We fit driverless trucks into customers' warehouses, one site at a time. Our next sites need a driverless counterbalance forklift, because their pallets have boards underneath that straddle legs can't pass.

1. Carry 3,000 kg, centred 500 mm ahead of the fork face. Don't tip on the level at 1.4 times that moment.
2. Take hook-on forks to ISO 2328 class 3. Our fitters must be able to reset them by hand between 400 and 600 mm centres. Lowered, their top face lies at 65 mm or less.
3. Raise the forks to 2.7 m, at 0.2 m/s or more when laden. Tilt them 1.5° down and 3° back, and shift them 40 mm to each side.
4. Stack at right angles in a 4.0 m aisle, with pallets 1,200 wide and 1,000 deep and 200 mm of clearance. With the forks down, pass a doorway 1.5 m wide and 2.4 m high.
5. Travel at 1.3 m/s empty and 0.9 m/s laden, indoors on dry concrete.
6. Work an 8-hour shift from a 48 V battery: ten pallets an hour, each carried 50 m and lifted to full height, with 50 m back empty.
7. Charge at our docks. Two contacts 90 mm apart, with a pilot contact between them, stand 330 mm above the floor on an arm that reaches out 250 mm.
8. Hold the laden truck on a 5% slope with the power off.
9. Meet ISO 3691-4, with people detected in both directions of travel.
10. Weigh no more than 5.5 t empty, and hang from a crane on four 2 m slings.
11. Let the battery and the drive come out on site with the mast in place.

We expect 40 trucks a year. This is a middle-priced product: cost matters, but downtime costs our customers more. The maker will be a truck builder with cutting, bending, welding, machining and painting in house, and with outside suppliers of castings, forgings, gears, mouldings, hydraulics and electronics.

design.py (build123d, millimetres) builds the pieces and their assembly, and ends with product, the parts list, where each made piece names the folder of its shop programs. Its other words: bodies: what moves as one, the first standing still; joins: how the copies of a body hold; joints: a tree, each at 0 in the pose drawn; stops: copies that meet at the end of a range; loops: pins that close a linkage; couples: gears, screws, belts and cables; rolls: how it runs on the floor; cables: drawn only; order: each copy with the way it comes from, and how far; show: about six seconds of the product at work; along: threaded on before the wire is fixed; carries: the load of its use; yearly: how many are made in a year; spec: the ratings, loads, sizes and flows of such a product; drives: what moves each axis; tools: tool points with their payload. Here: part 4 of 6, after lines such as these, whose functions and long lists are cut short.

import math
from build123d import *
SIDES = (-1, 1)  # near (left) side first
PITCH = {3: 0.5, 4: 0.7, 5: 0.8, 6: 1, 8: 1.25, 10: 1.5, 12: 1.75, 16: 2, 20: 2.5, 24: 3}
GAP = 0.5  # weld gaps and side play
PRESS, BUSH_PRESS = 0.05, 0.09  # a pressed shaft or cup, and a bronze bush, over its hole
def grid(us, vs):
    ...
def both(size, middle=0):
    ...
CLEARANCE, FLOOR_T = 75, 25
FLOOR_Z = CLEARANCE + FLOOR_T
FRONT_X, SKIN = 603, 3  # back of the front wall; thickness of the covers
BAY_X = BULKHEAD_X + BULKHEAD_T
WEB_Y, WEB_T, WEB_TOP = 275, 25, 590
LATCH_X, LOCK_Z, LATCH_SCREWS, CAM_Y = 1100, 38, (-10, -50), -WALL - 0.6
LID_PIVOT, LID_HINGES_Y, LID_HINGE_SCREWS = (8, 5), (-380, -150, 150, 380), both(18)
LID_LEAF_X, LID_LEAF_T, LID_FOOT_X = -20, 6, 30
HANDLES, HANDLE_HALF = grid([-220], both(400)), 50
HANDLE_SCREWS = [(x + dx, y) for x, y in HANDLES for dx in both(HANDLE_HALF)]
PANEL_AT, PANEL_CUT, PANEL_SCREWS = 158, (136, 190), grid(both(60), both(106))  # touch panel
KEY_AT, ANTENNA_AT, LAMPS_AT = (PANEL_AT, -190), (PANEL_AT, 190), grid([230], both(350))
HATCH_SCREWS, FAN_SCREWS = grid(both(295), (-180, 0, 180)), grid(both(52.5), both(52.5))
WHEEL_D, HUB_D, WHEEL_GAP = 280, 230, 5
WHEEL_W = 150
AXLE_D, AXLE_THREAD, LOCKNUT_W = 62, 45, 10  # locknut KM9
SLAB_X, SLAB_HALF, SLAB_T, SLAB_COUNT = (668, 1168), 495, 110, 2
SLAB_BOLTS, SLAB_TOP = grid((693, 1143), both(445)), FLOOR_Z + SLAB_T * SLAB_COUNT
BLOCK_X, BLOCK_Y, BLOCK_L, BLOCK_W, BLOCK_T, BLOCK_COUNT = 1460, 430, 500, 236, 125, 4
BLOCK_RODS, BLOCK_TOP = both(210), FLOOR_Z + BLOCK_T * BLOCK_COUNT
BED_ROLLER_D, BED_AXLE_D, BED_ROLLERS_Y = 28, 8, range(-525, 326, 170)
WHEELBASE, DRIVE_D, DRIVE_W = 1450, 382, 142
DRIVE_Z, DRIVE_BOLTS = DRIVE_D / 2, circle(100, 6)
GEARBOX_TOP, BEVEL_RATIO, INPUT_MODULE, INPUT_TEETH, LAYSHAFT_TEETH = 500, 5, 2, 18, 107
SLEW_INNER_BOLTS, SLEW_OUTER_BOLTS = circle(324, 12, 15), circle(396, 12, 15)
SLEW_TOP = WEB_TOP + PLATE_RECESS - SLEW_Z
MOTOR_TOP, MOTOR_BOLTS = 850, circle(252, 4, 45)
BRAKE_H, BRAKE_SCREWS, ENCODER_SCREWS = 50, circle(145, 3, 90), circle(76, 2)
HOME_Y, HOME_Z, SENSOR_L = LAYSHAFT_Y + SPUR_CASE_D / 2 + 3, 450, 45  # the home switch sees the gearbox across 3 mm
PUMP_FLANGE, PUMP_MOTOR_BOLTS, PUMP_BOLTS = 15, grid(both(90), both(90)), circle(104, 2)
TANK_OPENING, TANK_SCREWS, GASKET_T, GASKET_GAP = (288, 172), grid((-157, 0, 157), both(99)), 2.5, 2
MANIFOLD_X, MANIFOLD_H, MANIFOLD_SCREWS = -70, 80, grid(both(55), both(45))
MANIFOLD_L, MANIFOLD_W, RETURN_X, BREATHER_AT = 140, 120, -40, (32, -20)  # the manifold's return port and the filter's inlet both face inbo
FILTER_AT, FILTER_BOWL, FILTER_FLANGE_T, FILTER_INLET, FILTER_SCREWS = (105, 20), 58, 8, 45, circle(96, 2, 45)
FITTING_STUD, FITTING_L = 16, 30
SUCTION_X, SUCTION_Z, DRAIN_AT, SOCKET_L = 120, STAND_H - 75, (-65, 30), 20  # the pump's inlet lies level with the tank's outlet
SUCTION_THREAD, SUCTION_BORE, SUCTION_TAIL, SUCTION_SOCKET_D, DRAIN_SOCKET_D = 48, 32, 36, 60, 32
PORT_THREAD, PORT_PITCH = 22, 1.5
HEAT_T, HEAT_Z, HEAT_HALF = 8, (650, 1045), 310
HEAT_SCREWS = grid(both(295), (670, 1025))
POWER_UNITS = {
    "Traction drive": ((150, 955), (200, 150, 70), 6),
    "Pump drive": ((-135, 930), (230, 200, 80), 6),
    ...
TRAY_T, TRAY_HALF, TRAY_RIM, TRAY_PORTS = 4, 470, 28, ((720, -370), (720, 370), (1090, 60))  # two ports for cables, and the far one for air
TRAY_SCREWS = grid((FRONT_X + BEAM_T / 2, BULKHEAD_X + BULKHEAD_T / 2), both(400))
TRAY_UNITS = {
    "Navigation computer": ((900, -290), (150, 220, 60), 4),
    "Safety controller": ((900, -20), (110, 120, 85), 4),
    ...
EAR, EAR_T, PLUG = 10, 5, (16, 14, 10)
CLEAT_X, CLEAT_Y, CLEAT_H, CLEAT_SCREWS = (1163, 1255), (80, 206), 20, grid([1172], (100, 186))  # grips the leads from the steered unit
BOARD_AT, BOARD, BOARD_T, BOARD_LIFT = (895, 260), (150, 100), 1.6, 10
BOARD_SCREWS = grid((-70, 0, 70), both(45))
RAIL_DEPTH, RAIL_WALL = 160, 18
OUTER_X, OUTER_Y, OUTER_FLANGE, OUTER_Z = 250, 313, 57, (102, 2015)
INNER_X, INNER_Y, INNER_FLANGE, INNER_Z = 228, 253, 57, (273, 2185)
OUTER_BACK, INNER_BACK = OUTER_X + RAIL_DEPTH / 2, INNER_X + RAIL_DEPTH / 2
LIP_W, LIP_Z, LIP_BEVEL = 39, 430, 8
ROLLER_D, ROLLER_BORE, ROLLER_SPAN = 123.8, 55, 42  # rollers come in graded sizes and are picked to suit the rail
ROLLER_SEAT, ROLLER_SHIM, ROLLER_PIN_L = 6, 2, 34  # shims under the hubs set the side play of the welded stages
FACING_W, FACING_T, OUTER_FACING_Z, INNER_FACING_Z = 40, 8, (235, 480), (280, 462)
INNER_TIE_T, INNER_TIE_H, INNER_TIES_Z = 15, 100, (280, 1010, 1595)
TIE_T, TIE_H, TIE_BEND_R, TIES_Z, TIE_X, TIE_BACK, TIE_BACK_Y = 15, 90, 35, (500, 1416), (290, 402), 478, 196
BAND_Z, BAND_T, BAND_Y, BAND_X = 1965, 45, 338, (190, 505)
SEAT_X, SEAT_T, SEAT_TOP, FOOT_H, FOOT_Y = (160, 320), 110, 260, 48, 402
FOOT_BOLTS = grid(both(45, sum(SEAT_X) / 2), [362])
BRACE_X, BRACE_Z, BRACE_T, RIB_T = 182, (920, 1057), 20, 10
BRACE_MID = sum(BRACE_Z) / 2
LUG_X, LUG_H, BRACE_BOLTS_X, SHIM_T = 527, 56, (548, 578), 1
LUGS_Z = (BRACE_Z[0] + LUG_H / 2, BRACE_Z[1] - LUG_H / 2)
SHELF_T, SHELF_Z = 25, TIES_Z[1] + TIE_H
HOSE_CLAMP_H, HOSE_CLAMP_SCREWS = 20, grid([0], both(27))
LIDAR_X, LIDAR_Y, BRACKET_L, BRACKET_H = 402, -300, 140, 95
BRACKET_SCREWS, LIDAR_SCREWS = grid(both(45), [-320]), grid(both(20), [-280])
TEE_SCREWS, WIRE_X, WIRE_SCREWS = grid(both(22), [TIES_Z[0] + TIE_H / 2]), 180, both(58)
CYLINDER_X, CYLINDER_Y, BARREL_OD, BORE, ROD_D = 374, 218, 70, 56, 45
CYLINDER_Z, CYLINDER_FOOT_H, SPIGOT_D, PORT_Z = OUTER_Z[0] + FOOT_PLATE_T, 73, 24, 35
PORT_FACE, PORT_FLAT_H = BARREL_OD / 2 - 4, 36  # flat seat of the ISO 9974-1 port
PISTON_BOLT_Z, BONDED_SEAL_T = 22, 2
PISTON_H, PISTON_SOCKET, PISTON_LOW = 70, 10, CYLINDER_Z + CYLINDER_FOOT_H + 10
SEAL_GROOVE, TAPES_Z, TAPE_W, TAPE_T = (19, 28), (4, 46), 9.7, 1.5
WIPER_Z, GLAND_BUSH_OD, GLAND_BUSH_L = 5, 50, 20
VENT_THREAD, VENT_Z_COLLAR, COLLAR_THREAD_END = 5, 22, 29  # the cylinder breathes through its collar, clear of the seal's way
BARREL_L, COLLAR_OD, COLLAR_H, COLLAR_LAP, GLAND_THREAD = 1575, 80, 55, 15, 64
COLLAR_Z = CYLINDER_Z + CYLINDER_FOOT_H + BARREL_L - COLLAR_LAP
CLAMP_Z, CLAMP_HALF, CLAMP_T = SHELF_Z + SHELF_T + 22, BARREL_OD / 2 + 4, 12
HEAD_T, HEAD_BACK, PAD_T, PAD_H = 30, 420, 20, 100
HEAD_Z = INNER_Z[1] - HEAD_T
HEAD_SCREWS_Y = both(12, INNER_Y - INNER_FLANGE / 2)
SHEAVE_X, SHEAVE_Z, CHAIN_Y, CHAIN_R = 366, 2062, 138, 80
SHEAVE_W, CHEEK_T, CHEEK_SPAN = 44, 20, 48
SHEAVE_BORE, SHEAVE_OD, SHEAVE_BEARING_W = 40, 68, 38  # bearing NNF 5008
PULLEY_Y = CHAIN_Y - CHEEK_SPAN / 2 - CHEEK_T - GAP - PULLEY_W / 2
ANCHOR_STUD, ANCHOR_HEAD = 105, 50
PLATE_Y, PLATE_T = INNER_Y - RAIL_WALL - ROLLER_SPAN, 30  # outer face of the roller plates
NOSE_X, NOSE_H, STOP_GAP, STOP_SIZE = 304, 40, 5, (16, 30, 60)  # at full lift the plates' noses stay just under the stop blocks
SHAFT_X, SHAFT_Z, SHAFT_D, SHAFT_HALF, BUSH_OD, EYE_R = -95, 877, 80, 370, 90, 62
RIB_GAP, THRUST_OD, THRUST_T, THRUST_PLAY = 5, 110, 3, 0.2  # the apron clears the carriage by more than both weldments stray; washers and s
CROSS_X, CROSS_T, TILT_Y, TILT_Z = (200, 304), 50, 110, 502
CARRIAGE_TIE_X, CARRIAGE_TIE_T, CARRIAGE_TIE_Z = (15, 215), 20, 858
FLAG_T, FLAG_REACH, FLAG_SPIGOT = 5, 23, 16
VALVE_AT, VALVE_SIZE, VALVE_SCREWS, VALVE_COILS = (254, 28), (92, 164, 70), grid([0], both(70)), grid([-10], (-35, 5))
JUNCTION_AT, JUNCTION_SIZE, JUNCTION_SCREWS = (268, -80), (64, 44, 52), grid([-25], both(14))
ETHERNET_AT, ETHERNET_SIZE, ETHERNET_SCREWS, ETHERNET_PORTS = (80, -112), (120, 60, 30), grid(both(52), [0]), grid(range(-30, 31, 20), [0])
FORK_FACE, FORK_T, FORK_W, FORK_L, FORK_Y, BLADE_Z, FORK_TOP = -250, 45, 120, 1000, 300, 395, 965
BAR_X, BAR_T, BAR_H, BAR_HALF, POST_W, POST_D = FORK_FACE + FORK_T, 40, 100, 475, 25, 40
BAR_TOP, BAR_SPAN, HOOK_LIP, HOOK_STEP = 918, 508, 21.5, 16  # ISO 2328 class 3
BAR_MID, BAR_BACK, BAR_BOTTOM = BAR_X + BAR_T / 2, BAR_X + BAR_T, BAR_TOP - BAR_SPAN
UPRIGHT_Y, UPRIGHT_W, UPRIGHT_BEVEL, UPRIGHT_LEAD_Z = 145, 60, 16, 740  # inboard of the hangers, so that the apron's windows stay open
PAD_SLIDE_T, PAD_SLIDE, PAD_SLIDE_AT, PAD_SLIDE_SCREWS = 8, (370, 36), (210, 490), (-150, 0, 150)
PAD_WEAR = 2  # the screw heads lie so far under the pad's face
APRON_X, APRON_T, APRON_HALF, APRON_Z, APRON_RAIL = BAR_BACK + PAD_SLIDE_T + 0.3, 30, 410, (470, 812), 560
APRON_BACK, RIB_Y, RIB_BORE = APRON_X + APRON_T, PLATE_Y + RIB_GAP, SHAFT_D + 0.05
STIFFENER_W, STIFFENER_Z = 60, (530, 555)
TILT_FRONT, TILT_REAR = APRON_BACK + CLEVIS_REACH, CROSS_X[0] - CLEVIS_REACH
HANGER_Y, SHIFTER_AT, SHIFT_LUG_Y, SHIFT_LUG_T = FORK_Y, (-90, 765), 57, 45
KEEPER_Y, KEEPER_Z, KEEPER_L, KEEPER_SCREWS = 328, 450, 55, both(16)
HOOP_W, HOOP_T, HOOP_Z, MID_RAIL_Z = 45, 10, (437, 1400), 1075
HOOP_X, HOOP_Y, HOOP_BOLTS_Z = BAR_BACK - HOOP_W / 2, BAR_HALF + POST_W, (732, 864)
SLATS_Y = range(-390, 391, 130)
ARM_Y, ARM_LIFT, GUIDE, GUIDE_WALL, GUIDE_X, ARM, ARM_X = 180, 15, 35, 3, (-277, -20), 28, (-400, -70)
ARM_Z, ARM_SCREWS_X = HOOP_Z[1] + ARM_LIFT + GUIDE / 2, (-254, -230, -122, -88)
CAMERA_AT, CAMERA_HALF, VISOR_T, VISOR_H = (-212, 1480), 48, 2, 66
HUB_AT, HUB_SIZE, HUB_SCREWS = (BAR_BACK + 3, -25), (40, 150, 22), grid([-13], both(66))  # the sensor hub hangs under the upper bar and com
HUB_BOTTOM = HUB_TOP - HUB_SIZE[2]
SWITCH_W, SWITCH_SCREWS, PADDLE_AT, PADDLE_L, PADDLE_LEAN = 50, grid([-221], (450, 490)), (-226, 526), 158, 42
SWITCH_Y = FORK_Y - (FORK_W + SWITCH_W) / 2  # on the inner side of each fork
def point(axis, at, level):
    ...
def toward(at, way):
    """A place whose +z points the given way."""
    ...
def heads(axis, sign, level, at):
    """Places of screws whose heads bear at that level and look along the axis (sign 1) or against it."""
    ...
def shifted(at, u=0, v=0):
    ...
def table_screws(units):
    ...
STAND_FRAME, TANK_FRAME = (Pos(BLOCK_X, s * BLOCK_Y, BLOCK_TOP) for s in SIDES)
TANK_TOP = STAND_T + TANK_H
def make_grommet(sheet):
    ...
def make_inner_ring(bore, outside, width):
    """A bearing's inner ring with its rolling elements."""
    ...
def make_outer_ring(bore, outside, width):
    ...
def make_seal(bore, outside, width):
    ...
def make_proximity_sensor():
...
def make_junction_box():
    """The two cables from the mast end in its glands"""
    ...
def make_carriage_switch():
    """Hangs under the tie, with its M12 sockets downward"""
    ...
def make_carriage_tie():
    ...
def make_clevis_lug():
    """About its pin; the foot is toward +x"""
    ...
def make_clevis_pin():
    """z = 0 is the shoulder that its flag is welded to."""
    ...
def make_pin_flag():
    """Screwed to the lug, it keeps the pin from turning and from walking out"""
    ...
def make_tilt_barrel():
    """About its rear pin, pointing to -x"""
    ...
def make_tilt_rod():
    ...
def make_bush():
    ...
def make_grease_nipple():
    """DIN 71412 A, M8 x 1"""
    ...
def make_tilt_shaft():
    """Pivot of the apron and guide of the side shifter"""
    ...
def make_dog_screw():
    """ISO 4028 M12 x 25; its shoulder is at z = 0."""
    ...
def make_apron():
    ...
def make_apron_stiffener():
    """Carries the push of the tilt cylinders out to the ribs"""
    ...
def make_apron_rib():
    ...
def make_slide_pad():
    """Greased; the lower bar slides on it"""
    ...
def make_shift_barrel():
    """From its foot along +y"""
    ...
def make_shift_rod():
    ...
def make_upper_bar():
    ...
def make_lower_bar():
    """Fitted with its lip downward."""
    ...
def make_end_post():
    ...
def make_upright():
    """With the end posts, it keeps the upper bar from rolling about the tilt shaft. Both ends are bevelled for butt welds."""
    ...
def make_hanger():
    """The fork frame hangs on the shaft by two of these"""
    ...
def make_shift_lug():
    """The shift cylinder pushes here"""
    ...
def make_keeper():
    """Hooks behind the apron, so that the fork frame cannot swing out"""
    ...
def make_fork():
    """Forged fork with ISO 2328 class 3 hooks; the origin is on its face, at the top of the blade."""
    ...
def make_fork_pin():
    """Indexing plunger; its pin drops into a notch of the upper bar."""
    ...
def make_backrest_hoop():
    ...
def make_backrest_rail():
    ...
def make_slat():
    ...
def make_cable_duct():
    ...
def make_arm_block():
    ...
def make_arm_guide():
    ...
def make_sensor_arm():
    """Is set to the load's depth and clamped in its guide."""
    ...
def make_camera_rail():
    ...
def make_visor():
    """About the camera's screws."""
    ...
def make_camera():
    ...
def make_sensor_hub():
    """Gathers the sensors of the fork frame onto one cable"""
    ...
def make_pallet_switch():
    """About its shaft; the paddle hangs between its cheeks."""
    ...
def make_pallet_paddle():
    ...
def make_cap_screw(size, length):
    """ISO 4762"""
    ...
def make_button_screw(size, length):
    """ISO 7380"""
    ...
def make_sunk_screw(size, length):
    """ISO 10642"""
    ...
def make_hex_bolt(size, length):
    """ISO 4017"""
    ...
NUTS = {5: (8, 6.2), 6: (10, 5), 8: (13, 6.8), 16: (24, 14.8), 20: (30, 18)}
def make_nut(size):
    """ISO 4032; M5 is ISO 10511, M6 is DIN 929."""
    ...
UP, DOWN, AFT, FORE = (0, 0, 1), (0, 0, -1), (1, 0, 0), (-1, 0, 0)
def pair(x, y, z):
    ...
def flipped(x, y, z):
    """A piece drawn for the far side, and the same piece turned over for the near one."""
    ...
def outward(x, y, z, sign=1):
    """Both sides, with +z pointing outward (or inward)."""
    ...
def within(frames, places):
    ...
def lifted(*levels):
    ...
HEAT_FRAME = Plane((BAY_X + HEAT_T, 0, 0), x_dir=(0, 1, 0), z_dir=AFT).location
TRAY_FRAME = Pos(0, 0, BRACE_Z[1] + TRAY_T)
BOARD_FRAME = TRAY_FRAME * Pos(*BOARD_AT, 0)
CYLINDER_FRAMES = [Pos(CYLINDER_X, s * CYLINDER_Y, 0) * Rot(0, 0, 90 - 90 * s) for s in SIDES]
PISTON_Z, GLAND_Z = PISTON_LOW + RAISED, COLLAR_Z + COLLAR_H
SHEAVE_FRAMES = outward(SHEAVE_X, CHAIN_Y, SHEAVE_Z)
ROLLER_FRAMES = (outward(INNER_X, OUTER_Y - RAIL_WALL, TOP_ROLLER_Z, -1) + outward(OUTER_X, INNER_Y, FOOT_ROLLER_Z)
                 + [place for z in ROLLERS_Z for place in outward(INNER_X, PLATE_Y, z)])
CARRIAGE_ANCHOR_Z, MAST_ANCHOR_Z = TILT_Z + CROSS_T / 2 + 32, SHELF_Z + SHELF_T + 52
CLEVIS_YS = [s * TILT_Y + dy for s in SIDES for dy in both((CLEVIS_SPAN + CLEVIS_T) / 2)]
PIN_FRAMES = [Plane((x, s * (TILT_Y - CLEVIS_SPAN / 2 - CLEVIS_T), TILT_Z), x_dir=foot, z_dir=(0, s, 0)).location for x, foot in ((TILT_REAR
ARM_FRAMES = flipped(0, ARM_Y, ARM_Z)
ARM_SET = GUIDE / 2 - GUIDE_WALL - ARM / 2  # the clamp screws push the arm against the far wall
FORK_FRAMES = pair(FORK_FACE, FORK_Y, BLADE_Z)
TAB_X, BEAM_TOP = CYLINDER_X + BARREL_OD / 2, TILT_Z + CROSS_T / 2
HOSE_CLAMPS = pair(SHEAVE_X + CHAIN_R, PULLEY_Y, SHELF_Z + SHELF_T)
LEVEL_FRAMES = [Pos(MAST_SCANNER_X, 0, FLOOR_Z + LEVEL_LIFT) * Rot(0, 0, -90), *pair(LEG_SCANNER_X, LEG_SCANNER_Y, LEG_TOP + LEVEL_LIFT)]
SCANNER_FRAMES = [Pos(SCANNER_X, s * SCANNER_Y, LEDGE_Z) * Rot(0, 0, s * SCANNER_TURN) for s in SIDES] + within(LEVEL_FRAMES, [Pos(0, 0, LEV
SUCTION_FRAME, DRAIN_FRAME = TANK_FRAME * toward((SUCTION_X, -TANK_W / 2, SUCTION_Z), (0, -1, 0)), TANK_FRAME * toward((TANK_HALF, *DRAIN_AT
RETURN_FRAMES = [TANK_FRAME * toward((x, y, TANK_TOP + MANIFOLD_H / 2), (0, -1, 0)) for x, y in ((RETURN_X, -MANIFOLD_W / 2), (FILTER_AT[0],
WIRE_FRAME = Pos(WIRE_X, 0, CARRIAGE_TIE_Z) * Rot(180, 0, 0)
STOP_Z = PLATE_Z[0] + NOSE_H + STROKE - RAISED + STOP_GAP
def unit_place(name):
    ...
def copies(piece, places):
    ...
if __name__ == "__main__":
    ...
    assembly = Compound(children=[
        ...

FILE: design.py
        TANK_FRAME * Pos(0, 0, TANK_TOP) * make_tank_top(),  # Tank top-1
        *copies(make_cap_screw(6, 25), within([TANK_FRAME], heads("Z", 1, TANK_TOP, TANK_SCREWS))),  # Tank top screw
        TANK_FRAME * Pos(MANIFOLD_X, 0, TANK_TOP) * make_lift_manifold(),  # Lift manifold-1
        *copies(make_cap_screw(8, 90), within([TANK_FRAME], heads("Z", 1, TANK_TOP + MANIFOLD_H, shifted(MANIFOLD_SCREWS, MANIFOLD_X)))),  # Manifold screw
        TANK_FRAME * Pos(*FILTER_AT, TANK_TOP) * make_return_filter(),  # Return filter-1
        *copies(make_cap_screw(8, 16), within([TANK_FRAME], heads("Z", 1, TANK_TOP + FILTER_FLANGE_T, shifted(FILTER_SCREWS, *FILTER_AT)))),  # Filter screw
        *copies(make_port_fitting(), RETURN_FRAMES),  # Return fitting
        SUCTION_FRAME * Pos(0, 0, SOCKET_L) * make_suction_strainer(),  # Suction strainer-1
        TANK_FRAME * Pos(*BREATHER_AT, TANK_TOP) * make_tank_fitting(46, 50, 150),  # Filler breather-1

        Pos(BAY_X, 0, 0) * make_heat_plate(),  # Heat plate-1
        *copies(make_cap_screw(8, 20), heads("X", 1, BAY_X + HEAT_T, HEAT_SCREWS)),  # Heat plate screw
        unit_place("Traction drive") * make_unit("Traction drive"),  # Traction drive-1
        unit_place("Pump drive") * make_unit("Pump drive"),  # Pump drive-1
        unit_place("Steering drive") * make_unit("Steering drive"),  # Steering drive-1
        unit_place("Contactor") * make_unit("Contactor"),  # Contactor-1
        unit_place("Main fuse") * make_unit("Main fuse"),  # Main fuse-1
        *copies(make_cap_screw(6, 12), within([HEAT_FRAME], heads("Z", 1, EAR_T, table_screws(POWER_UNITS)))),  # Power unit screw
        Pos(0, 0, BRACE_Z[1]) * make_tray(),  # Tray-1
        *copies(make_grommet(TRAY_T), heads("Z", 1, BRACE_Z[1], TRAY_PORTS[::2])),  # Tray grommet
        TRAY_FRAME * make_lead_cleat(),  # Lead cleat-1
        *copies(make_cap_screw(4, 25), within([TRAY_FRAME], heads("Z", 1, CLEAT_H, CLEAT_SCREWS))),  # Lead cleat screw
        *copies(make_button_screw(6, 14), within([TRAY_FRAME], heads("Z", 1, 0, TRAY_SCREWS))),  # Tray screw
        unit_place("Navigation computer") * make_unit("Navigation computer"),  # Navigation computer-1
        unit_place("Safety controller") * make_unit("Safety controller"),  # Safety controller-1
        unit_place("Network switch") * make_unit("Network switch"),  # Network switch-1
        unit_place("Wireless client") * make_unit("Wireless client"),  # Wireless client-1
        unit_place("Converter") * make_unit("Converter"),  # Converter-1
        unit_place("Terminal strip") * make_unit("Terminal strip"),  # Terminal strip-1
        unit_place("Horn") * make_unit("Horn"),  # Horn-1
        unit_place("Valve relay") * make_unit("Valve relay"),  # Valve relay-1
        unit_place("Brake relay") * make_unit("Brake relay"),  # Brake relay-1
        *copies(make_cap_screw(4, 10), within([TRAY_FRAME], heads("Z", 1, EAR_T, table_screws(TRAY_UNITS)))),  # Tray unit screw
        *copies(make_board_spacer(), within([BOARD_FRAME], heads("Z", 1, 0, BOARD_SCREWS))),  # Board spacer
        BOARD_FRAME * Pos(0, 0, BOARD_LIFT) * make_interface_board(),  # Interface board-1
        *copies(make_cap_screw(3, 6), within([BOARD_FRAME], heads("Z", 1, BOARD_LIFT + BOARD_T, BOARD_SCREWS))),  # Board screw

        Pos(OUTER_X, -OUTER_Y, OUTER_Z[0]) * make_outer_rail_left(),  # Outer rail left-1
        Pos(OUTER_X, OUTER_Y, OUTER_Z[0]) * Rot(0, 0, 180) * make_outer_rail_right(),  # Outer rail right-1
        *copies(make_outer_facing(), pair(OUTER_X - RAIL_DEPTH / 2 - FACING_T / 2, OUTER_Y - OUTER_FLANGE / 2, sum(OUTER_FACING_Z) / 2)),  # Outer facing
        *copies(make_outer_tie(), lifted(*TIES_Z)),  # Outer tie
        Pos(0, 0, BAND_Z) * make_top_band(),  # Top band-1
        Pos(0, 0, OUTER_Z[0]) * make_foot_plate(),  # Foot plate-1
        *copies(make_mast_foot(), [Pos(sum(SEAT_X) / 2, 0, SEAT_TOP) * Rot(0, 0, turn) * Pos(0, FOOT_BOLTS[0][1], 0) for turn in (180, 0)]),  # Mast foot
        *copies(make_cap_screw(20, 60), heads("Z", 1, SEAT_TOP + FOOT_H - 21, [(x, s * y) for s in SIDES for x, y in FOOT_BOLTS])),  # Mast foot bolt
        *copies(make_brace(), pair(0, OUTER_Y + BRACE_T / 2, 0)),  # Brace
        *copies(make_brace_rib(), flipped(0, OUTER_Y + BRACE_T, BRACE_MID)),  # Brace rib
        *copies(make_cap_screw(12, 40), [place for s in SIDES for place in heads("Y", s, s * (OUTER_Y + 2 * BRACE_T + SHIM_T), grid(BRACE_BOLTS_X, LUGS_Z))]),  # Brace bolt
        Pos(0, 0, SHELF_Z) * make_anchor_shelf(),  # Anchor shelf-1
        *copies(make_hose_clamp(), HOSE_CLAMPS),  # Hose clamp
        *copies(make_cap_screw(5, 30), within(HOSE_CLAMPS, heads("Z", 1, HOSE_CLAMP_H, HOSE_CLAMP_SCREWS))),  # Hose clamp screw
        *copies(make_clamp_tab(), pair(TAB_X, CYLINDER_Y, CLAMP_Z)),  # Clamp tab
        *copies(make_u_bolt(), pair(CYLINDER_X, CYLINDER_Y, CLAMP_Z)),  # U-bolt
        *copies(make_nut(8), within(pair(TAB_X, CYLINDER_Y, CLAMP_Z), heads("X", 1, CLAMP_T, grid(both(CLAMP_HALF), [0])))),  # U-bolt nut
        *copies(make_roller_pin(), ROLLER_FRAMES[:4]),  # Roller pin
        *copies(make_carriage_pin(), ROLLER_FRAMES[4:]),  # Carriage pin

        *copies(make_seal(ROLLER_BORE + 0.2, 68, ROLLER_SHIM), within(ROLLER_FRAMES, lifted(ROLLER_SEAT - ROLLER_SHIM))),  # Roller shim
        *copies(make_roller_hub(), ROLLER_FRAMES),  # Roller hub
        *copies(make_roller_ring(), ROLLER_FRAMES),  # Roller ring
        Pos(LIDAR_X, 0, BAND_Z + BAND_T) * make_lidar_bracket(),  # Lidar bracket-1
        *copies(make_cap_screw(6, 12), heads("Z", 1, BAND_Z + BAND_T + SKIN, shifted(BRACKET_SCREWS, LIDAR_X))),  # Bracket screw
        Pos(LIDAR_X, LIDAR_Y, BAND_Z + BAND_T + BRACKET_H) * make_lidar(),  # Navigation lidar-1
        *copies(make_cap_screw(4, 10), heads("Z", -1, BAND_Z + BAND_T + BRACKET_H - SKIN, shifted(LIDAR_SCREWS, LIDAR_X))),  # Lidar screw
        Pos(TIE_BACK - TIE_T, 0, TEE_SCREWS[0][1]) * make_lift_tee(),  # Lift tee-1
        *copies(make_cap_screw(8, 25), heads("X", 1, TIE_BACK, TEE_SCREWS)),  # Tee screw
        WIRE_FRAME * make_wire_encoder(),  # Height encoder-1
        *copies(make_cap_screw(6, 16), within([WIRE_FRAME], heads("Z", 1, 5, grid([0], WIRE_SCREWS)))),  # Height encoder screw
        Pos(WIRE_X, 0, FLOOR_Z) * make_wire_eye(),  # Wire eye-1

        *copies(make_cylinder_foot(), within(CYLINDER_FRAMES, lifted(CYLINDER_Z))),  # Cylinder foot
        *copies(make_port_fitting(), outward(CYLINDER_X, CYLINDER_Y - PORT_FACE, CYLINDER_Z + PORT_Z, -1)),  # Port fitting
        *copies(make_barrel(), within(CYLINDER_FRAMES, lifted(CYLINDER_Z + CYLINDER_FOOT_H))),  # Barrel
        *copies(make_cylinder_collar(), within(CYLINDER_FRAMES, lifted(COLLAR_Z))),  # Cylinder collar
        *copies(make_vent_plug(), outward(CYLINDER_X, CYLINDER_Y - COLLAR_OD / 2, COLLAR_Z + VENT_Z_COLLAR, -1)),  # Vent plug
        *copies(make_gland(), within(CYLINDER_FRAMES, lifted(GLAND_Z))),  # Gland
        *copies(make_seal(ROD_D + 0.1, GLAND_BUSH_OD + PRESS, GLAND_BUSH_L), within(CYLINDER_FRAMES, lifted(GLAND_Z + WIPER_Z - GLAND_BUSH_L))),  # Gland bush
        *copies(make_seal(ROD_D - 1, ROD_D + 8.5, 7), within(CYLINDER_FRAMES, lifted(GLAND_Z + WIPER_Z))),  # Rod wiper seal
        *copies(make_piston(), within(CYLINDER_FRAMES, lifted(PISTON_Z))),  # Piston
        *copies(make_seal(BORE - 8, BORE + 1.4, 8), within(CYLINDER_FRAMES, lifted(PISTON_Z + SEAL_GROOVE[0] + GAP))),  # Piston seal
        *copies(make_seal(BORE - 2 * TAPE_T - 0.1, BORE - 0.1, TAPE_W), within(CYLINDER_FRAMES, lifted(*[PISTON_Z + z + 0.1 for z in TAPES_Z]))),  # Guide tape
        *copies(make_piston_rod(), within(CYLINDER_FRAMES, lifted(PISTON_Z + PISTON_H - PISTON_SOCKET))),  # Piston rod
        *copies(make_cap_screw(20, 70), within(CYLINDER_FRAMES, [toward((0, 0, PISTON_Z + PISTON_BOLT_Z), DOWN)])),  # Piston bolt
        *copies(make_seal(20.7, 28, BONDED_SEAL_T), within(CYLINDER_FRAMES, lifted(PISTON_Z + PISTON_BOLT_Z))),  # Bonded seal

        Pos(INNER_X, -INNER_Y, INNER_Z[0]) * make_inner_rail_left(),  # Inner rail left-1
        Pos(INNER_X, INNER_Y, INNER_Z[0]) * Rot(0, 0, 180) * make_inner_rail_right(),  # Inner rail right-1
        *copies(make_rail_lip(), flipped(INNER_BACK - RAIL_WALL / 2, INNER_Y, (INNER_Z[1] + LIP_Z) / 2)),  # Rail lip
        *copies(make_inner_facing(), pair(INNER_X - RAIL_DEPTH / 2 - FACING_T / 2, INNER_Y - INNER_FLANGE / 2, sum(INNER_FACING_Z) / 2)),  # Inner facing
        *copies(make_inner_tie(), [Pos(INNER_BACK + INNER_TIE_T / 2, 0, z + INNER_TIE_H / 2) for z in INNER_TIES_Z]),  # Inner tie
        *copies(make_carriage_stop(), pair(INNER_BACK - STOP_SIZE[0] / 2, INNER_Y - INNER_FLANGE - STOP_SIZE[1] / 2, STOP_Z + STOP_SIZE[2] / 2)),  # Carriage stop
        *copies(make_head_pad(), pair(INNER_BACK, INNER_Y - INNER_FLANGE / 2, HEAD_Z)),  # Head pad
        Pos(0, 0, HEAD_Z) * make_head_plate(),  # Head plate-1
        *copies(make_cap_screw(10, 50), heads("Z", 1, INNER_Z[1], [(INNER_BACK + PAD_T / 2, s * y) for s in SIDES for y in HEAD_SCREWS_Y])),  # Head screw
        *copies(make_cap_screw(16, 55), heads("Z", 1, INNER_Z[1], grid([CYLINDER_X], both(CYLINDER_Y)))),  # Rod bolt
        *copies(make_cheek(), [Pos(SHEAVE_X, s * y, SHEAVE_Z) for s in SIDES for y in both((CHEEK_SPAN + CHEEK_T) / 2, CHAIN_Y)]),  # Cheek
        *copies(make_sheave(), SHEAVE_FRAMES),  # Sheave
        *copies(make_inner_ring(SHEAVE_BORE, SHEAVE_OD, SHEAVE_BEARING_W), within(SHEAVE_FRAMES, lifted(-SHEAVE_BEARING_W / 2))),  # Sheave bearing inner
        *copies(make_outer_ring(SHEAVE_BORE, SHEAVE_OD, SHEAVE_BEARING_W), within(SHEAVE_FRAMES, lifted(-SHEAVE_BEARING_W / 2))),  # Sheave bearing outer
        *copies(make_sheave_spacer(), within(SHEAVE_FRAMES, lifted(0.1 - CHEEK_SPAN / 2, SHEAVE_BEARING_W / 2))),  # Sheave spacer
        *copies(make_sheave_pin(), within(SHEAVE_FRAMES, lifted(CHEEK_SPAN / 2 + CHEEK_T))),  # Sheave pin
        *copies(make_hose_pulley(), outward(SHEAVE_X, PULLEY_Y, SHEAVE_Z)),  # Hose pulley
        *copies(make_chain_anchor(), pair(SHEAVE_X + CHAIN_R, CHAIN_Y, MAST_ANCHOR_Z) + pair(SHEAVE_X - CHAIN_R, CHAIN_Y, CARRIAGE_ANCHOR_Z)),  # Chain anchor
        *copies(make_nut(16), pair(SHEAVE_X + CHAIN_R, CHAIN_Y, SHELF_Z + SHELF_T) + pair(SHEAVE_X - CHAIN_R, CHAIN_Y, TILT_Z + CROSS_T / 2)),  # Anchor locknut
        *copies(make_nut(16), pair(SHEAVE_X + CHAIN_R, CHAIN_Y, SHELF_Z - NUTS[16][1]) + pair(SHEAVE_X - CHAIN_R, CHAIN_Y, TILT_Z - CROSS_T / 2 - NUTS[16][1])),  # Anchor nut

        *copies(make_roller_plate(), pair(0, PLATE_Y - PLATE_T / 2, 0)),  # Roller plate
        Pos(0, 0, TILT_Z) * make_carriage_beam(),  # Carriage beam-1
        Pos(0, 0, CARRIAGE_TIE_Z) * make_carriage_tie(),  # Carriage tie-1
        *copies(make_clevis_lug(), [Pos(TILT_REAR, y, TILT_Z) for y in CLEVIS_YS] + [Pos(TILT_FRONT, y, TILT_Z) * Rot(0, 0, 180) for y in CLEVIS_YS]),  # Clevis lug
        *copies(make_clevis_pin(), PIN_FRAMES),  # Clevis pin
        *copies(make_pin_flag(), PIN_FRAMES),  # Pin flag
        *copies(make_cap_screw(6, 16), within(PIN_FRAMES, heads("Z", -1, -FLAG_T, [(FLAG_REACH, 0)]))),  # Flag screw
        *copies(make_tilt_barrel(), pair(TILT_REAR, TILT_Y, TILT_Z)),  # Tilt barrel
        *copies(make_tilt_rod(), pair(TILT_REAR, TILT_Y, TILT_Z)),  # Tilt rod
        Pos(*VALVE_AT, BEAM_TOP) * make_valve_block(*VALVE_SIZE, VALVE_SCREWS, 8, VALVE_COILS),  # Carriage valves-1
        *copies(make_cap_screw(8, 80), heads("Z", 1, BEAM_TOP + VALVE_SIZE[2], shifted(VALVE_SCREWS, *VALVE_AT))),  # Valve screw
        Pos(*JUNCTION_AT, BEAM_TOP) * make_junction_box(),  # Junction box-1
        *copies(make_cap_screw(4, 60), heads("Z", 1, BEAM_TOP + JUNCTION_SIZE[2], shifted(JUNCTION_SCREWS, *JUNCTION_AT))),  # Junction box screw
        Pos(*ETHERNET_AT, CARRIAGE_TIE_Z) * make_carriage_switch(),  # Carriage switch-1
        *copies(make_cap_screw(5, 40), heads("Z", -1, CARRIAGE_TIE_Z - ETHERNET_SIZE[2], shifted(ETHERNET_SCREWS, *ETHERNET_AT))),  # Carriage switch screw
        *copies(make_bush(), outward(SHAFT_X, PLATE_Y - PLATE_T / 2, SHAFT_Z) + outward(SHAFT_X, HANGER_Y, SHAFT_Z)),  # Bush
        *copies(make_grease_nipple(), pair(SHAFT_X, PLATE_Y - PLATE_T / 2, SHAFT_Z + EYE_R + 5) + pair(SHAFT_X, HANGER_Y, SHAFT_Z + EYE_R)),  # Grease nipple
        Plane((SHAFT_X, 0, SHAFT_Z), x_dir=UP, z_dir=(0, 1, 0)).location * make_tilt_shaft(),  # Tilt shaft-1
        *copies(make_seal(SHAFT_D + 0.3, THRUST_OD, THRUST_T), outward(SHAFT_X, PLATE_Y + THRUST_PLAY, SHAFT_Z)),  # Thrust washer
        *copies(make_seal(SHAFT_D + 0.2, 100, RIB_GAP - THRUST_T - THRUST_PLAY), outward(SHAFT_X, RIB_Y, SHAFT_Z, -1)),  # Thrust shim
        *copies(make_dog_screw(), pair(SHAFT_X, RIB_Y + PLATE_T / 2, SHAFT_Z + SHAFT_D / 2)),  # Set screw
        Pos(APRON_X, 0, 0) * make_apron(),  # Apron-1
        Pos(APRON_BACK + STIFFENER_W / 2, 0, sum(STIFFENER_Z) / 2) * make_apron_stiffener(),  # Apron stiffener-1
        *copies(make_apron_rib(), pair(0, RIB_Y + PLATE_T / 2, 0)),  # Apron rib
        *copies(make_slide_pad(), pair(APRON_X, *PAD_SLIDE_AT)),  # Slide pad
        *copies(make_sunk_screw(5, 16), within(pair(APRON_X, *PAD_SLIDE_AT), heads("X", -1, PAD_WEAR - PAD_SLIDE_T, grid(PAD_SLIDE_SCREWS, [0])))),  # Pad screw
        Pos(SHIFTER_AT[0], -RIB_Y, SHIFTER_AT[1]) * make_shift_barrel(),  # Shift barrel-1
        Pos(SHIFTER_AT[0], -RIB_Y, SHIFTER_AT[1]) * make_shift_rod(),  # Shift rod-1
        *copies(make_hex_bolt(16, 50), heads("Y", -1, -RIB_Y - PLATE_T, [SHIFTER_AT])),  # Shift barrel bolt
        *copies(make_hex_bolt(16, 65), heads("Y", 1, SHIFT_LUG_Y + SHIFT_LUG_T, [SHIFTER_AT])),  # Shift rod bolt

        Pos(BAR_X, 0, BAR_TOP) * make_upper_bar(),  # Upper bar-1
        Pos(BAR_X, 0, BAR_BOTTOM) * Rot(180, 0, 0) * make_lower_bar(),  # Lower bar-1
        *copies(make_end_post(), pair(BAR_X, BAR_HALF + POST_W / 2, 0)),  # End post
        *copies(make_upright(), pair(BAR_MID, UPRIGHT_Y, 0)),  # Upright
        *copies(make_hanger(), pair(SHAFT_X, HANGER_Y, SHAFT_Z)),  # Hanger
        Pos(SHAFT_X, SHIFT_LUG_Y, SHAFT_Z) * make_shift_lug(),  # Shift lug-1
        Pos(*HUB_AT, HUB_BOTTOM) * make_sensor_hub(),  # Sensor hub-1
        *copies(make_cap_screw(5, 30), heads("Z", -1, HUB_BOTTOM, shifted(HUB_SCREWS, *HUB_AT))),  # Sensor hub screw
        *copies(make_keeper(), pair(BAR_BACK, KEEPER_Y, KEEPER_Z)),  # Keeper
        *copies(make_cap_screw(10, 75), within(pair(BAR_BACK, KEEPER_Y, KEEPER_Z), heads("X", 1, KEEPER_L, grid(KEEPER_SCREWS, [0])))),  # Keeper screw
        *copies(make_fork(), FORK_FRAMES),  # Fork
        *copies(make_fork_pin(), pair(BAR_X + HOOK_LIP / 2, FORK_Y, FORK_TOP - 8)),  # Fork pin
        *copies(make_pallet_switch(), pair(PADDLE_AT[0], SWITCH_Y, PADDLE_AT[1])),  # Pallet switch
        *copies(make_pallet_paddle(), pair(PADDLE_AT[0], SWITCH_Y, PADDLE_AT[1])),  # Pallet paddle
        *copies(make_cap_screw(5, 60), [place for s in SIDES for place in heads("Y", -s, s * (SWITCH_Y - SWITCH_W / 2), SWITCH_SCREWS)]),  # Switch screw
        Pos(HOOP_X, 0, 0) * make_backrest_hoop(),  # Backrest hoop-1
        *copies(make_hex_bolt(12, 30), [place for s in SIDES for place in heads("Y", s, s * (HOOP_Y + HOOP_T), grid([HOOP_X], HOOP_BOLTS_Z))]),  # Backrest bolt
        Pos(HOOP_X, 0, MID_RAIL_Z + HOOP_T / 2) * make_backrest_rail(),  # Backrest rail-1
        *copies(make_slat(), [Pos(HOOP_X, y, (MID_RAIL_Z + HOOP_Z[1]) / 2) for y in SLATS_Y]),  # Slat
        Pos(BAR_BACK + 20, 0, 0) * make_cable_duct(),  # Cable duct-1
        *copies(make_arm_block(), pair(HOOP_X, ARM_Y, HOOP_Z[1] + ARM_LIFT / 2)),  # Arm block
        *copies(make_arm_guide(), ARM_FRAMES),  # Arm guide
        *copies(make_sensor_arm(), within(ARM_FRAMES, [Pos(0, -ARM_SET, 0)])),  # Sensor arm
        *copies(make_nut(6), within(ARM_FRAMES, heads("Y", 1, GUIDE / 2, grid(ARM_SCREWS_X, [0])))),  # Weld nut
        *copies(make_cap_screw(6, 10), within(ARM_FRAMES, heads("Y", 1, ARM / 2 - ARM_SET + 10, grid(ARM_SCREWS_X, [0])))),  # Arm screw
        *copies(make_proximity_sensor(), within(ARM_FRAMES, [toward((ARM_X[0] - 5, -ARM_SET, 0), FORE)])),  # Load sensor
        *copies(make_thin_nut(12, 17), [toward((WHEELBASE, WEB_Y, HOME_Z), (0, -1, 0))] + within(ARM_FRAMES, [toward((ARM_X[0], -ARM_SET, 0), FORE)])),  # Sensor nut
        Pos(HOOP_X, 0, ARM_Z) * make_camera_rail(),  # Camera rail-1
        Pos(CAMERA_AT[0], 0, CAMERA_AT[1]) * make_visor(),  # Visor-1
        Pos(CAMERA_AT[0], 0, CAMERA_AT[1]) * make_camera(),  # Pallet camera-1
        *copies(make_cap_screw(5, 10), outward(CAMERA_AT[0], CAMERA_HALF + VISOR_T, CAMERA_AT[1])),  # Camera screw
    ])


# ---------------------------------------------------------------- Bill of materials

S355, S235, SHEET = "structural steel S355", "mild steel S235", "steel DC01"
BLUE, BLACK, ZINC, STEEL = "#1878c8 paint", "#2e3135 paint", "zinc steel", "steel"
QUANTITY, PIECES = {}, {}


def made(material, finish, counts, **more):
    for name, count in counts.items():
        QUANTITY[name] = count
        PIECES[name] = {"folder": name.lower().replace(" ", "_"), "material": material, "finish": finish, **more}


def bought(name, count, title, kg, finish, material="steel", **more):
    QUANTITY[name] = count
    PIECES[name] = {"bought": title, "grams": round(kg * 1000), "finish": finish, "material": material, **more}


def standard(parts):
    for name, (count, title) in parts.items():
        QUANTITY[name] = count
        PIECES[name] = {"bought": title}


def thread(male, axis, size, start, end, at=((0, 0),), pitch=None):
    return [{"male": male, "d": size, "pitch": pitch or PITCH[size], "from": point(axis, p, start), "to": point(axis, p, end)} for p in at]


def each(*names):
    """All copies of these pieces; a name that ends in a number is that copy."""
    return [copy for name in names for copy in ([f"{name}-{k + 1}" for k in range(QUANTITY[name])] if name in QUANTITY else [name])]


def side(k, *names):
    """The near (0) or far (1) half of the copies of these pieces."""
    return [copy for name in names for copy in each(name)[k * QUANTITY[name] // 2:(k + 1) * QUANTITY[name] // 2]]


def some(name, *numbers):
    return [f"{name}-{k}" for k in numbers]


made(S355, BLUE, {"Floor": 1, "Side wall": 1, "Side wall right": 1, "Leg side": 2, "Axle plate": 2, "Leg top": 2, "Mast seat": 2, "Sill": 1, "Front beam": 1, "Bulkhead": 1, "Drive web": 2, "Rear wall": 1})
made(S235, BLUE, {"Wheel guard": 2, "Top rail": 2, "Cleat": 2, "Ledge": 2, "Ledge rim": 2, "Wheel cover": 1})
made(SHEET, BLUE, {"Front wall": 1, "Hood": 1, "Curb": 1, "Rear cover": 1})
made("aluminium 5052-H32", BLACK, {"Lid": 1})
made(SHEET, BLACK, {"Door": 2, "Service cover": 1, "Lidar bracket": 1, "Visor": 1})
made(S235, "dark grey paint", {"Floor ballast": SLAB_COUNT, "Rear ballast": 2 * BLOCK_COUNT, "Pump stand": 1, "Tank base": 1, "Tank wall": 1, "Tank port wall": 1,
                               "Tank rim": 1, "Tank top": 1, "Battery chock": 1})
made("rubber NBR", "black rubber", {"Tank gasket": 1})
made("mast steel 500 MPa", BLACK, {"Outer rail left": 1, "Outer rail right": 1, "Inner rail left": 1, "Inner rail right": 1})  # the least yield that the rollers' tracks need is 490
made(S355, BLACK, {"Brace lug": 4, "Drive plate": 1, "Outer facing": 2,
                   "Inner facing": 2, "Inner tie": 3, "Top band": 1, "Foot plate": 1, "Mast foot": 2, "Brace": 2, "Brace rib": 2, "Anchor shelf": 1, "Clamp tab": 2,
                   "Roller pin": 4, "Carriage pin": 4, "Cylinder foot": 2, "Barrel": 2, "Cylinder collar": 2, "Head pad": 2, "Head plate": 1, "Cheek": 4, "Roller plate": 2, "Carriage beam": 1,
                   "Carriage tie": 1, "Clevis lug": 8, "Pin flag": 4, "Apron": 1, "Apron rib": 2, "Upper bar": 1, "Lower bar": 1, "End post": 2, "Upright": 2, "Hanger": 2, "Shift lug": 1, "Keeper": 2,
                   "Apron stiffener": 1, "Carriage stop": 2, "Steering lug": 1, "Steering stop": 1})
made("wear steel 450 HB", BLACK, {"Rail lip": 2})
made(S355, BLACK, {"Outer tie": 2})  # the upper one carries both chain anchors
made(S235, BLACK, {"Hub cap": 2, "Backrest hoop": 1, "Backrest rail": 1, "Slat": len(SLATS_Y), "Cable duct": 1, "Arm block": 2, "Arm guide": 2, "Camera rail": 1})
made(S235, ZINC, {"Latch cam": 2, "End washer": 3, "Sheave spacer": 4, "Tray": 1, "Scanner plate": len(LEVEL_FRAMES)})
made("galvanised steel DX51D", ZINC, {"Brace shim": 4})
made("alloy steel 42CrMo4", "blackened steel", {"Sheave pin": 2, "Clevis pin": 4, "Pinion": 1})
made("alloy steel 42CrMo4", BLUE, {"Stub axle": 2})
made("steel C45", "blackened steel", {"Ring gear": 1, "Sheave": 2})
made("hardened shaft steel", "chrome", {"Piston rod": 2, "Tilt shaft": 1})
made("cast iron", BLACK, {"Wheel hub": 2})
made("cast iron", "blackened steel", {"Gland": 2, "Piston": 2})
made("phosphor bronze", "bronze", {"Bush": 4})
made("acetal (POM)", "black plastic", {"Hose pulley": 2, "Slide pad": 2})
made("aluminium 5052-H32", "aluminium", {"Heat plate": 1})
made("aluminium 6061-T6", BLACK, {"Sensor arm": 2})
made("FR4", "green plastic", {"Interface board": 1})
PIECES["Floor"]["threads"] = thread(False, "Z", 20, FLOOR_T, 0, SLAB_BOLTS + shifted(grid(BLOCK_RODS, both(BLOCK_Y)), BLOCK_X))
PIECES["Gland"]["threads"] = thread(True, "Z", GLAND_THREAD, -5, -24, pitch=2)
PIECES["Cylinder collar"]["threads"] = thread(False, "Z", GLAND_THREAD, COLLAR_H, COLLAR_THREAD_END, pitch=2)

GEARBOX = "spur and bevel drive gearbox 30:1, 3,000 kg wheel load"
TRACTION, STEERING = "AC traction motor 48 V 8 kW 34 Nm", "servo gearmotor 48 V 1 kW, planetary 50:1, with brake and absolute safety encoder"
SLEWING, ROLLER = "four-point slewing bearing 290 x 430 x 63, sealed, with centring diameters", "combined mast roller bearing 124 x 55"
TILTER, SHIFTER = "hydraulic cylinder 63/32 x 40, double acting", "hydraulic cylinder 63/32 x 100, double acting, with stroke sensor"
ROLLER_BED, SHEAVE_BEARING = "battery roller bed 390 x 980 x 30 with end stop, 500 kg", "sealed full-complement roller bearing NNF 5008"
bought("Safety edge", 2, "contact safety edge 30 x 28, self-adhesive rail", 1.1, "#3a3a3a rubber", "rubber EPDM")
bought("Grommet", 2, "rubber grommet 70 for 3 mm sheet", 0.02, "black rubber", "rubber")
bought("Tray grommet", 2, "rubber grommet 70 for 4 mm sheet", 0.02, "black rubber", "rubber")
bought("Eye bolt", 4, "grade 80 swivel eye bolt M24, EN 1677-1, 3,200 kg in any direction", 0.68, ZINC, threads=thread(True, "Z", 24, 0, -30))
bought("Lid hinge foot", len(LID_HINGES_Y), "friction torque hinge 2.5 Nm", 0.14, BLACK)
bought("Lid hinge leaf", len(LID_HINGES_Y), "friction torque hinge 2.5 Nm", 0.08, BLACK,
       threads=thread(False, "Z", 5, -LID_PIVOT[1], LID_LEAF_T - LID_PIVOT[1], grid([LID_LEAF_X - LID_PIVOT[0]], LID_HINGE_SCREWS)))
bought("Handle", len(HANDLES), "bow handle 100", 0.08, "chrome", threads=thread(False, "Z", 5, 0, 12, grid([0], both(HANDLE_HALF))))
bought("Touch panel", 1, "touch panel 7 inch 24 V 8 W", 0.6, "black plastic", "aluminium", threads=thread(False, "Z", 4, 0, 6, PANEL_SCREWS))
bought("Key switch", 1, "key switch head for a 22 mm hole", 0.05, "chrome", "zinc", threads=thread(True, "Z", PORT_THREAD, 0, -13, pitch=1))
bought("Key contact block", 1, "switch contact block 2 NO 60 V 6 A", 0.05, "black plastic", "PA6", threads=thread(False, "Z", PORT_THREAD, 0, -16, pitch=1))
bought("Antenna", 1, "puck antenna 2.4 and 5 GHz for a 22 mm hole", 0.15, "black plastic", "ASA", threads=thread(True, "Z", PORT_THREAD, 0, -14, pitch=1))
bought("Status lamp", len(LAMPS_AT), "flashing LED lamp 24 V 2 W for a 22 mm hole", 0.06, "#e8a020 plastic", "PC", threads=thread(True, "Z", PORT_THREAD, 0, -14, pitch=1))
bought("Panel nut", 1 + len(LAMPS_AT), "thin locknut M22 x 1", 0.008, "chrome", "brass", threads=thread(False, "Z", PORT_THREAD, 0, 4, pitch=1))
bought("Fan", 1, "fan 120 x 38, 24 V 6 W", 0.3, "black plastic", "PBT-GF30", threads=thread(False, "Z", 4, 0, -14, FAN_SCREWS) + thread(False, "Z", 4, -38, -24, FAN_SCREWS))
bought("Fan guard", 1, "wire finger guard 120", 0.04, "chrome")
bought("Charging contacts", 1, "charging contact plate 2 x 200 A with pilot contact", 1.2, "copper", "copper")
bought("Safety scanner", len(SCANNER_FRAMES), "safety laser scanner 24 V 4 W", 0.6, "black plastic", "PC")
bought("Door hinge fixed leaf", 4, "cabinet butt hinge 80 x 60", 0.11, "black paint", "zinc")
bought("Door hinge moving leaf", 4, "cabinet butt hinge 80 x 60", 0.08, "black paint", "zinc")
bought("Latch case", 2, "flush cabinet lock 140, quarter turn with detent", 0.2, "chrome", "zinc", threads=thread(False, "Y", 4, SKIN, SKIN + 7, grid([0], LATCH_SCREWS)))
bought("Latch barrel", 2, "flush cabinet lock 140, quarter turn with detent", 0.03, "chrome", "zinc", threads=thread(False, "Y", 5, CAM_Y - SKIN + 0.2, CAM_Y + 9))
bought("Stop button", 2, "emergency stop mushroom head 40, for a 22 mm hole", 0.04, "#c83030 plastic", "PC", threads=thread(True, "Z", PORT_THREAD, 0, -20, pitch=1))
bought("Stop contact block", 2, "stop switch contact block 2 NC 24 V 6 A", 0.05, "black plastic", "PA6", threads=thread(False, "Z", PORT_THREAD, 0, -16, pitch=1))
bought("Tyre", 2, f"polyurethane tyre {WHEEL_D} x {WHEEL_W}, 95 Shore A, 3,600 kg at 4 km/h, bonded to its hub", 3.7, "#c8862a plastic", "polyurethane")
bought("Wheel bearing cone", 4, "tapered roller bearing 33010", 0.28, STEEL)
bought("Wheel bearing cup", 4, "tapered roller bearing 33010", 0.17, STEEL)
bought("Hub seal", 2, "shaft lip seal 60 x 80 x 8", 0.03, "black rubber", "rubber NBR")
bought("Locknut", 2, "self-locking bearing nut KM9", 0.12, STEEL, threads=thread(False, "Z", AXLE_THREAD, 0, LOCKNUT_W, pitch=1.5))
bought("Battery", 1, "lithium iron phosphate battery 48 V 300 Ah, with protection, thermistor, CAN and a fused, switched charge port", 200, "dark grey paint")
bought("Charge plug", 1, "keyed battery plug 175 A with pilot contact", 0.25, "grey plastic", "PC")
bought("Roller bed", 1, ROLLER_BED, 7, ZINC)
bought("Bed roller", len(BED_ROLLERS_Y), ROLLER_BED, 0.7, ZINC)
bought("Slewing outer ring", 1, SLEWING, 18, STEEL, threads=thread(False, "Z", 12, SLEW_TOP, SLEW_TOP - 28, SLEW_OUTER_BOLTS))

bought("Slewing inner ring", 1, SLEWING, 15, STEEL)
bought("Gearbox case", 1, GEARBOX, 62, "grey paint", "cast iron", threads=thread(False, "Z", 10, GEARBOX_TOP, GEARBOX_TOP - 20, SLEW_INNER_BOLTS + MOTOR_BOLTS))
bought("Gearbox output", 1, GEARBOX, 9, STEEL, threads=thread(False, "Y", 12, 40, 66, DRIVE_BOLTS))
bought("Gearbox layshaft", 1, GEARBOX, 9, STEEL)
bought("Gearbox input", 1, GEARBOX, 0.5, STEEL)
bought("Drive wheel", 1, "polyurethane drive wheel 382 x 142", 32, "#c8862a plastic", "polyurethane")
bought("Traction stator", 1, TRACTION, 42, "aluminium", "aluminium", threads=thread(False, "Z", 8, MOTOR_TOP, MOTOR_TOP - 20, BRAKE_SCREWS))
bought("Traction rotor", 1, TRACTION, 20, STEEL)
bought("Brake", 1, "spring-applied brake 24 V 50 W 35 Nm", 6, "black paint", threads=thread(False, "Z", 4, BRAKE_H, BRAKE_H - 12, ENCODER_SCREWS))
bought("Traction encoder", 1, "two-channel safety encoder 1024, 24 V", 0.25, "black plastic", "aluminium")
bought("Steering motor", 1, STEERING, 9, "black paint", "aluminium")
bought("Steering shaft", 1, STEERING, 0.65, STEEL, threads=thread(False, "Z", 10, 1, 26))
bought("Steering home switch", 1, "inductive sensor M12, range 4 mm, 24 V", 0.03, "chrome", "brass", threads=thread(True, "Z", 12, 0, -SENSOR_L, pitch=1))
bought("Load sensor", 2, "photoelectric sensor M12, 24 V", 0.03, "chrome", "brass", threads=thread(True, "Z", 12, 0, -SENSOR_L, pitch=1))
bought("Sensor nut", 3, "thin locknut M12 x 1", 0.004, "chrome", "brass", threads=thread(False, "Z", 12, 0, 4, pitch=1))
bought("Pump motor", 1, "AC pump motor 48 V 15 kW S3", 58, "aluminium", "aluminium", threads=thread(False, "Z", 10, 0, 22, PUMP_BOLTS))
bought("Gear pump", 1, "hydraulic gear pump 16 cc, 20 MPa", 4.5, "dark grey paint", "cast iron")
bought("Lift manifold", 1, "hydraulic manifold with check, relief, selector and normally closed proportional lowering valves, 24 V", 5, "aluminium", "aluminium",
       threads=thread(False, "Y", PORT_THREAD, -MANIFOLD_W / 2, FITTING_STUD + 3 - MANIFOLD_W / 2, [(RETURN_X - MANIFOLD_X, MANIFOLD_H / 2)], PORT_PITCH))
bought("Carriage valves", 1, "hydraulic valve block for tilt and side shift, spring-centred, with load-holding valves, 24 V", 4, "aluminium", "aluminium")
bought("Junction box", 1, "junction box IP67 with cable glands, terminals and one Ethernet coupler", 0.2, "grey paint", "aluminium")
bought("Carriage switch", 1, "Ethernet switch IP67, 4 ports M12, 24 V 2 W, with passive PoE in and out, 1.5 A", 0.3, "black plastic", "aluminium")
bought("Hose clamp", 2, "rubber-lined twin clamp for lines of 10 to 12 mm", 0.04, "black plastic", "PA6")
bought("Return filter", 1, "tank-top return filter 60 l/min, two-bolt flange with O-ring, inlet M22 x 1.5", 0.9, "dark grey paint", "aluminium",
       threads=thread(False, "Y", PORT_THREAD, -FILTER_INLET, FITTING_STUD + 3 - FILTER_INLET, [(0, MANIFOLD_H / 2)], PORT_PITCH))
bought("Return fitting", 2, "hydraulic stud fitting ISO 9974-2 M22 x 1.5 with soft seal", 0.1, ZINC, threads=thread(True, "Z", PORT_THREAD, 0, -FITTING_STUD, pitch=PORT_PITCH))
bought("Filler breather", 1, "filler breather cap with dipstick", 0.15, "dark grey paint", "aluminium", threads=thread(True, "Z", PORT_THREAD, 0, -12, pitch=PORT_PITCH))
bought("Suction strainer", 1, "tank-mounted suction strainer M48 x 2, 60 l/min, with seal and 32 mm hose tail", 0.6, ZINC, threads=thread(True, "Z", SUCTION_THREAD, 0, -18, pitch=2))
bought("Suction socket", 1, "weld-on socket M48 x 2", 0.18, "dark grey paint", threads=thread(False, "Z", SUCTION_THREAD, SOCKET_L, -SKIN, pitch=2))
bought("Drain socket", 1, "weld-on socket M22 x 1.5", 0.07, "dark grey paint", threads=thread(False, "Z", PORT_THREAD, SOCKET_L, -SKIN, pitch=PORT_PITCH))
bought("Drain plug", 1, "magnetic drain plug M22 x 1.5 with soft seal", 0.05, ZINC, threads=thread(True, "Z", PORT_THREAD, 0, -14, pitch=PORT_PITCH))
bought("Lead cleat", 1, "rubber-lined cleat for six leads", 0.2, "black plastic", "PA6")
for name, title, kg, finish in (
        ("Traction drive", "AC motor controller 48 V 450 A, CAN, precharge, safe torque off", 3, "black plastic"),
        ("Pump drive", "AC motor controller 48 V 600 A, CAN, precharge, safe torque off", 5, "black plastic"),
        *[(name, "safety relay 24 V 6 A, two forcibly guided contacts in series, with feedback", 0.25, "yellow plastic") for name in ("Valve relay", "Brake relay")],
        ("Steering drive", "fused servo controller 48 V 70 A, CAN, precharge, safe torque off", 1, "black plastic"), ("Contactor", "main contactor 48 V 400 A, coil 24 V", 0.9, "dark grey plastic"),
        ("Main fuse", "fuse holder with 400 A and 16 A fuses and minus stud", 0.3, "red plastic"), ("Navigation computer", "fanless industrial computer 24 V 40 W", 2, "aluminium"),
        ("Safety controller", "two-channel safety controller with speed monitor, 24 V 6 W", 0.5, "yellow plastic"),
        ("Network switch", "Ethernet switch 8 ports 24 V 4 W, with passive PoE: 24 V 1.5 A a port, 70 W in all", 0.4, "dark grey paint"),
        ("Wireless client", "wireless client 24 V 6 W", 0.3, "dark grey paint"), ("Converter", "DC converter 48 V to 24 V 20 A, with remote on", 1.1, "aluminium"),
        ("Terminal strip", "fused terminal strip 24 V 20 A", 0.4, "grey plastic"), ("Horn", "voice alarm horn 24 V 10 W", 0.3, "black plastic")):
    bought(name, 1, title, kg, finish, "aluminium")
bought("Board spacer", len(BOARD_SCREWS), "hexagon spacer M3 x 10, male and female", 0.002, "brass", "brass", threads=thread(True, "Z", 3, 0, -6) + thread(False, "Z", 3, BOARD_LIFT, BOARD_LIFT - 7))
bought("U-bolt", 2, "U-bolt M8 for a 70 mm tube", 0.09, ZINC, threads=thread(True, "X", 8, 25, BARREL_OD / 2 + CLAMP_T + 10, grid(both(CLAMP_HALF), [0])))
bought("Roller hub", 8, ROLLER, 0.9, STEEL)
bought("Roller ring", 8, ROLLER, 1.9, STEEL)
bought("Roller shim", 8, "pack of shim rings DIN 988 55 x 68, 2 mm as drawn", 0.02, STEEL)
bought("Thrust washer", 2, "bronze thrust washer 80 x 110 x 3 with graphite plugs", 0.11, "bronze", "phosphor bronze")
bought("Thrust shim", 2, "pack of shim rings DIN 988 80 x 100, picked from 0 to 4 mm, 1.8 as drawn", 0.04, STEEL)
bought("Navigation lidar", 1, "navigation lidar 24 V 4 W", 0.25, "#1878c8 plastic", "aluminium", threads=thread(False, "Z", 4, 0, 10, shifted(LIDAR_SCREWS, 0, -LIDAR_Y)))
bought("Lift tee", 1, "hydraulic tee block with lowering brake valve", 1.6, ZINC, threads=thread(False, "X", 8, 0, -16, [(y, 0) for y, _ in TEE_SCREWS]))
bought("Height encoder", 1, "draw-wire safety encoder 5 m, Ethernet, 24 V", 0.9, "aluminium", "aluminium")
bought("Wire eye", 1, "DIN 580 eye bolt M6", 0.05, ZINC, threads=thread(True, "Z", 6, 0, -13))
bought("Port fitting", 2, "hydraulic stud fitting ISO 9974-2 M22 x 1.5 with soft seal and hose-burst valve", 0.12, ZINC, threads=thread(True, "Z", PORT_THREAD, 0, -FITTING_STUD, pitch=PORT_PITCH))
bought("Rod wiper seal", 2, "rod seal and wiper 45 x 53 x 7", 0.006, "blue rubber", "rubber NBR")
bought("Piston seal", 2, "piston U-seal 56 x 48 x 8 for a closed groove, 40 MPa", 0.006, "blue rubber", "TPU")
bought("Guide tape", 2 * len(TAPES_Z), "piston guide tape 9.7 x 1.5, bronze-filled PTFE", 0.008, "brown plastic", "PTFE", flexible=True)
bought("Gland bush", 2, "PTFE-lined plain bush 45 x 50 x 20", 0.055, "bronze")
bought("Vent plug", 2, "sintered breather plug M5", 0.003, "brass", "brass", threads=thread(True, "Z", VENT_THREAD, 0, -5))
bought("Bonded seal", 2, "bonded sealing washer M20, steel with an NBR lip", 0.004, ZINC)
bought("Grease nipple", 4, "grease nipple DIN 71412 M8 x 1", 0.004, ZINC, threads=thread(True, "Z", 8, 0, -5.5, pitch=1))
bought("Set screw", 2, "dog-point set screw ISO 4028 M12 x 25", 0.015, "blackened steel", threads=thread(True, "Z", 12, 0, 19))
bought("Weld nut", 2 * len(ARM_SCREWS_X), "weld nut DIN 929 M6", 0.003, BLACK, threads=thread(False, "Z", 6, 0, NUTS[6][1]))
bought("Sheave bearing inner", 2, SHEAVE_BEARING, 0.3, STEEL)
bought("Sheave bearing outer", 2, SHEAVE_BEARING, 0.23, STEEL)
bought("Chain anchor", 4, "leaf chain anchor LH1244 M16", 0.45, ZINC, threads=thread(True, "Z", 16, 0, -ANCHOR_STUD))
bought("Sensor hub", 1, "sensor hub with inclinometer and Ethernet port, 24 V 2 W", 0.2, "black plastic", "PBT-GF30")
bought("Tilt barrel", 2, TILTER, 3.5, BLACK)
bought("Tilt rod", 2, TILTER, 1.7, "chrome")
bought("Shift barrel", 1, SHIFTER, 3.3, BLACK, threads=thread(False, "Y", 16, 0, 28))
bought("Shift rod", 1, SHIFTER, 1.5, "chrome", threads=thread(False, "Y", 16, SHIFT_LUG_Y + RIB_Y, SHIFT_LUG_Y + RIB_Y - 28))
bought("Fork", 2, "forged fork ISO 2328 class 3, 45 x 120 x 1000", 60, BLACK, "alloy steel 42CrMo4",
       threads=thread(False, "Z", 20, FORK_TOP - 8 - BLADE_Z, BAR_TOP - BLADE_Z, [(FORK_T + HOOK_LIP / 2, 0)], 1.5)
       + [t for s in SIDES for t in thread(False, "Y", 5, s * FORK_W / 2, s * (FORK_W / 2 - 12), shifted(SWITCH_SCREWS, -FORK_FACE, -BLADE_Z))])
bought("Fork pin", 2, "indexing plunger M20 x 1.5", 0.15, ZINC, threads=thread(True, "Z", 20, 0, BAR_TOP - FORK_TOP + 8, pitch=1.5))
bought("Pallet switch", 2, "limit switch with sprung paddle, 24 V", 0.3, "black paint", "zinc")
bought("Pallet paddle", 2, "limit switch with sprung paddle, 24 V", 0.15, "grey paint")
bought("Pallet camera", 1, "3D pallet camera 24 V 5 W", 0.3, "black plastic", "aluminium", threads=[t for s in SIDES for t in thread(False, "Y", 5, s * CAMERA_HALF, s * (CAMERA_HALF - 10))])
# Cap screws are class 10.9. Every screw without a locknut goes in with medium threadlocker, which also seals those in the tank top.
standard({
    "Front wall screw": (8, "ISO7380 M6x14"), "Hood screw": (6, "ISO7380 M8x20"), "Hinge foot screw": (8, "ISO7380 M5x16"), "Hinge leaf screw": (8, "ISO7380 M5x8"),
    "Handle screw": (len(HANDLE_SCREWS), "ISO7380 M5x12"), "Rear cover screw": (4, "ISO7380 M6x12"), "Panel screw": (4, "ISO7380 M4x8"), "Service cover screw": (6, "ISO7380 M6x10"),
    "Fan screw": (4, "ISO7380 M4x12"), "Contact screw": (4, "ISO4762 M6x30"), "Scanner screw": (10, "ISO4762 M6x25"), "Wall hinge screw": (8, "ISO10642 M5x16"),
    "Door hinge screw": (8, "ISO10642 M5x16"), "Latch screw": (4, "ISO7380 M4x8"), "Cam screw": (2, "ISO7380 M5x10"), "Hub cap screw": (8, "ISO10642 M6x16"),
    "Ballast bolt": (4, "ISO4762 M20x240"), "Ballast rod": (4, "ROD M20x555"), "Ballast nut": (4, "ISO4032 M20"), "Battery bolt": (4, "ISO4762 M12x60"),
    "Drive plate bolt": (8, "ISO4762 M12x55"), "Outer ring bolt": (8, "ISO4762 M12x50"), "Inner ring bolt": (10, "ISO4762 M10x100"), "Wheel bolt": (6, "ISO4762 M12x45"),
    "Traction motor bolt": (4, "ISO4762 M10x30"), "Brake screw": (3, "ISO4762 M8x65"), "Encoder screw": (2, "ISO4762 M4x12"), "Steering motor screw": (4, "ISO4762 M8x30"),
    "End screw": (3, "ISO4762 M10x25"), "Pump motor bolt": (4, "ISO4762 M10x25"), "Pump bolt": (2, "ISO4762 M10x30"), "Manifold screw": (4, "ISO4762 M8x90"),
    "Heat plate screw": (4, "ISO4762 M8x20"), "Power unit screw": (len(table_screws(POWER_UNITS)), "ISO4762 M6x12"), "Tray screw": (4, "ISO7380 M6x14"),
    "Tray unit screw": (len(table_screws(TRAY_UNITS)), "ISO4762 M4x10"), "Board screw": (len(BOARD_SCREWS), "ISO4762 M3x6"), "Mast foot bolt": (4, "ISO4762 M20x60"),
    "Brace bolt": (8, "ISO4762 M12x40"), "U-bolt nut": (4, "ISO4032 M8"), "Bracket screw": (2, "ISO4762 M6x12"), "Lidar screw": (2, "ISO4762 M4x10"),
    "Tee screw": (2, "ISO4762 M8x25"), "Height encoder screw": (2, "ISO4762 M6x16"), "Piston bolt": (2, "ISO4762 M20x70"), "Head screw": (4, "ISO4762 M10x50"),
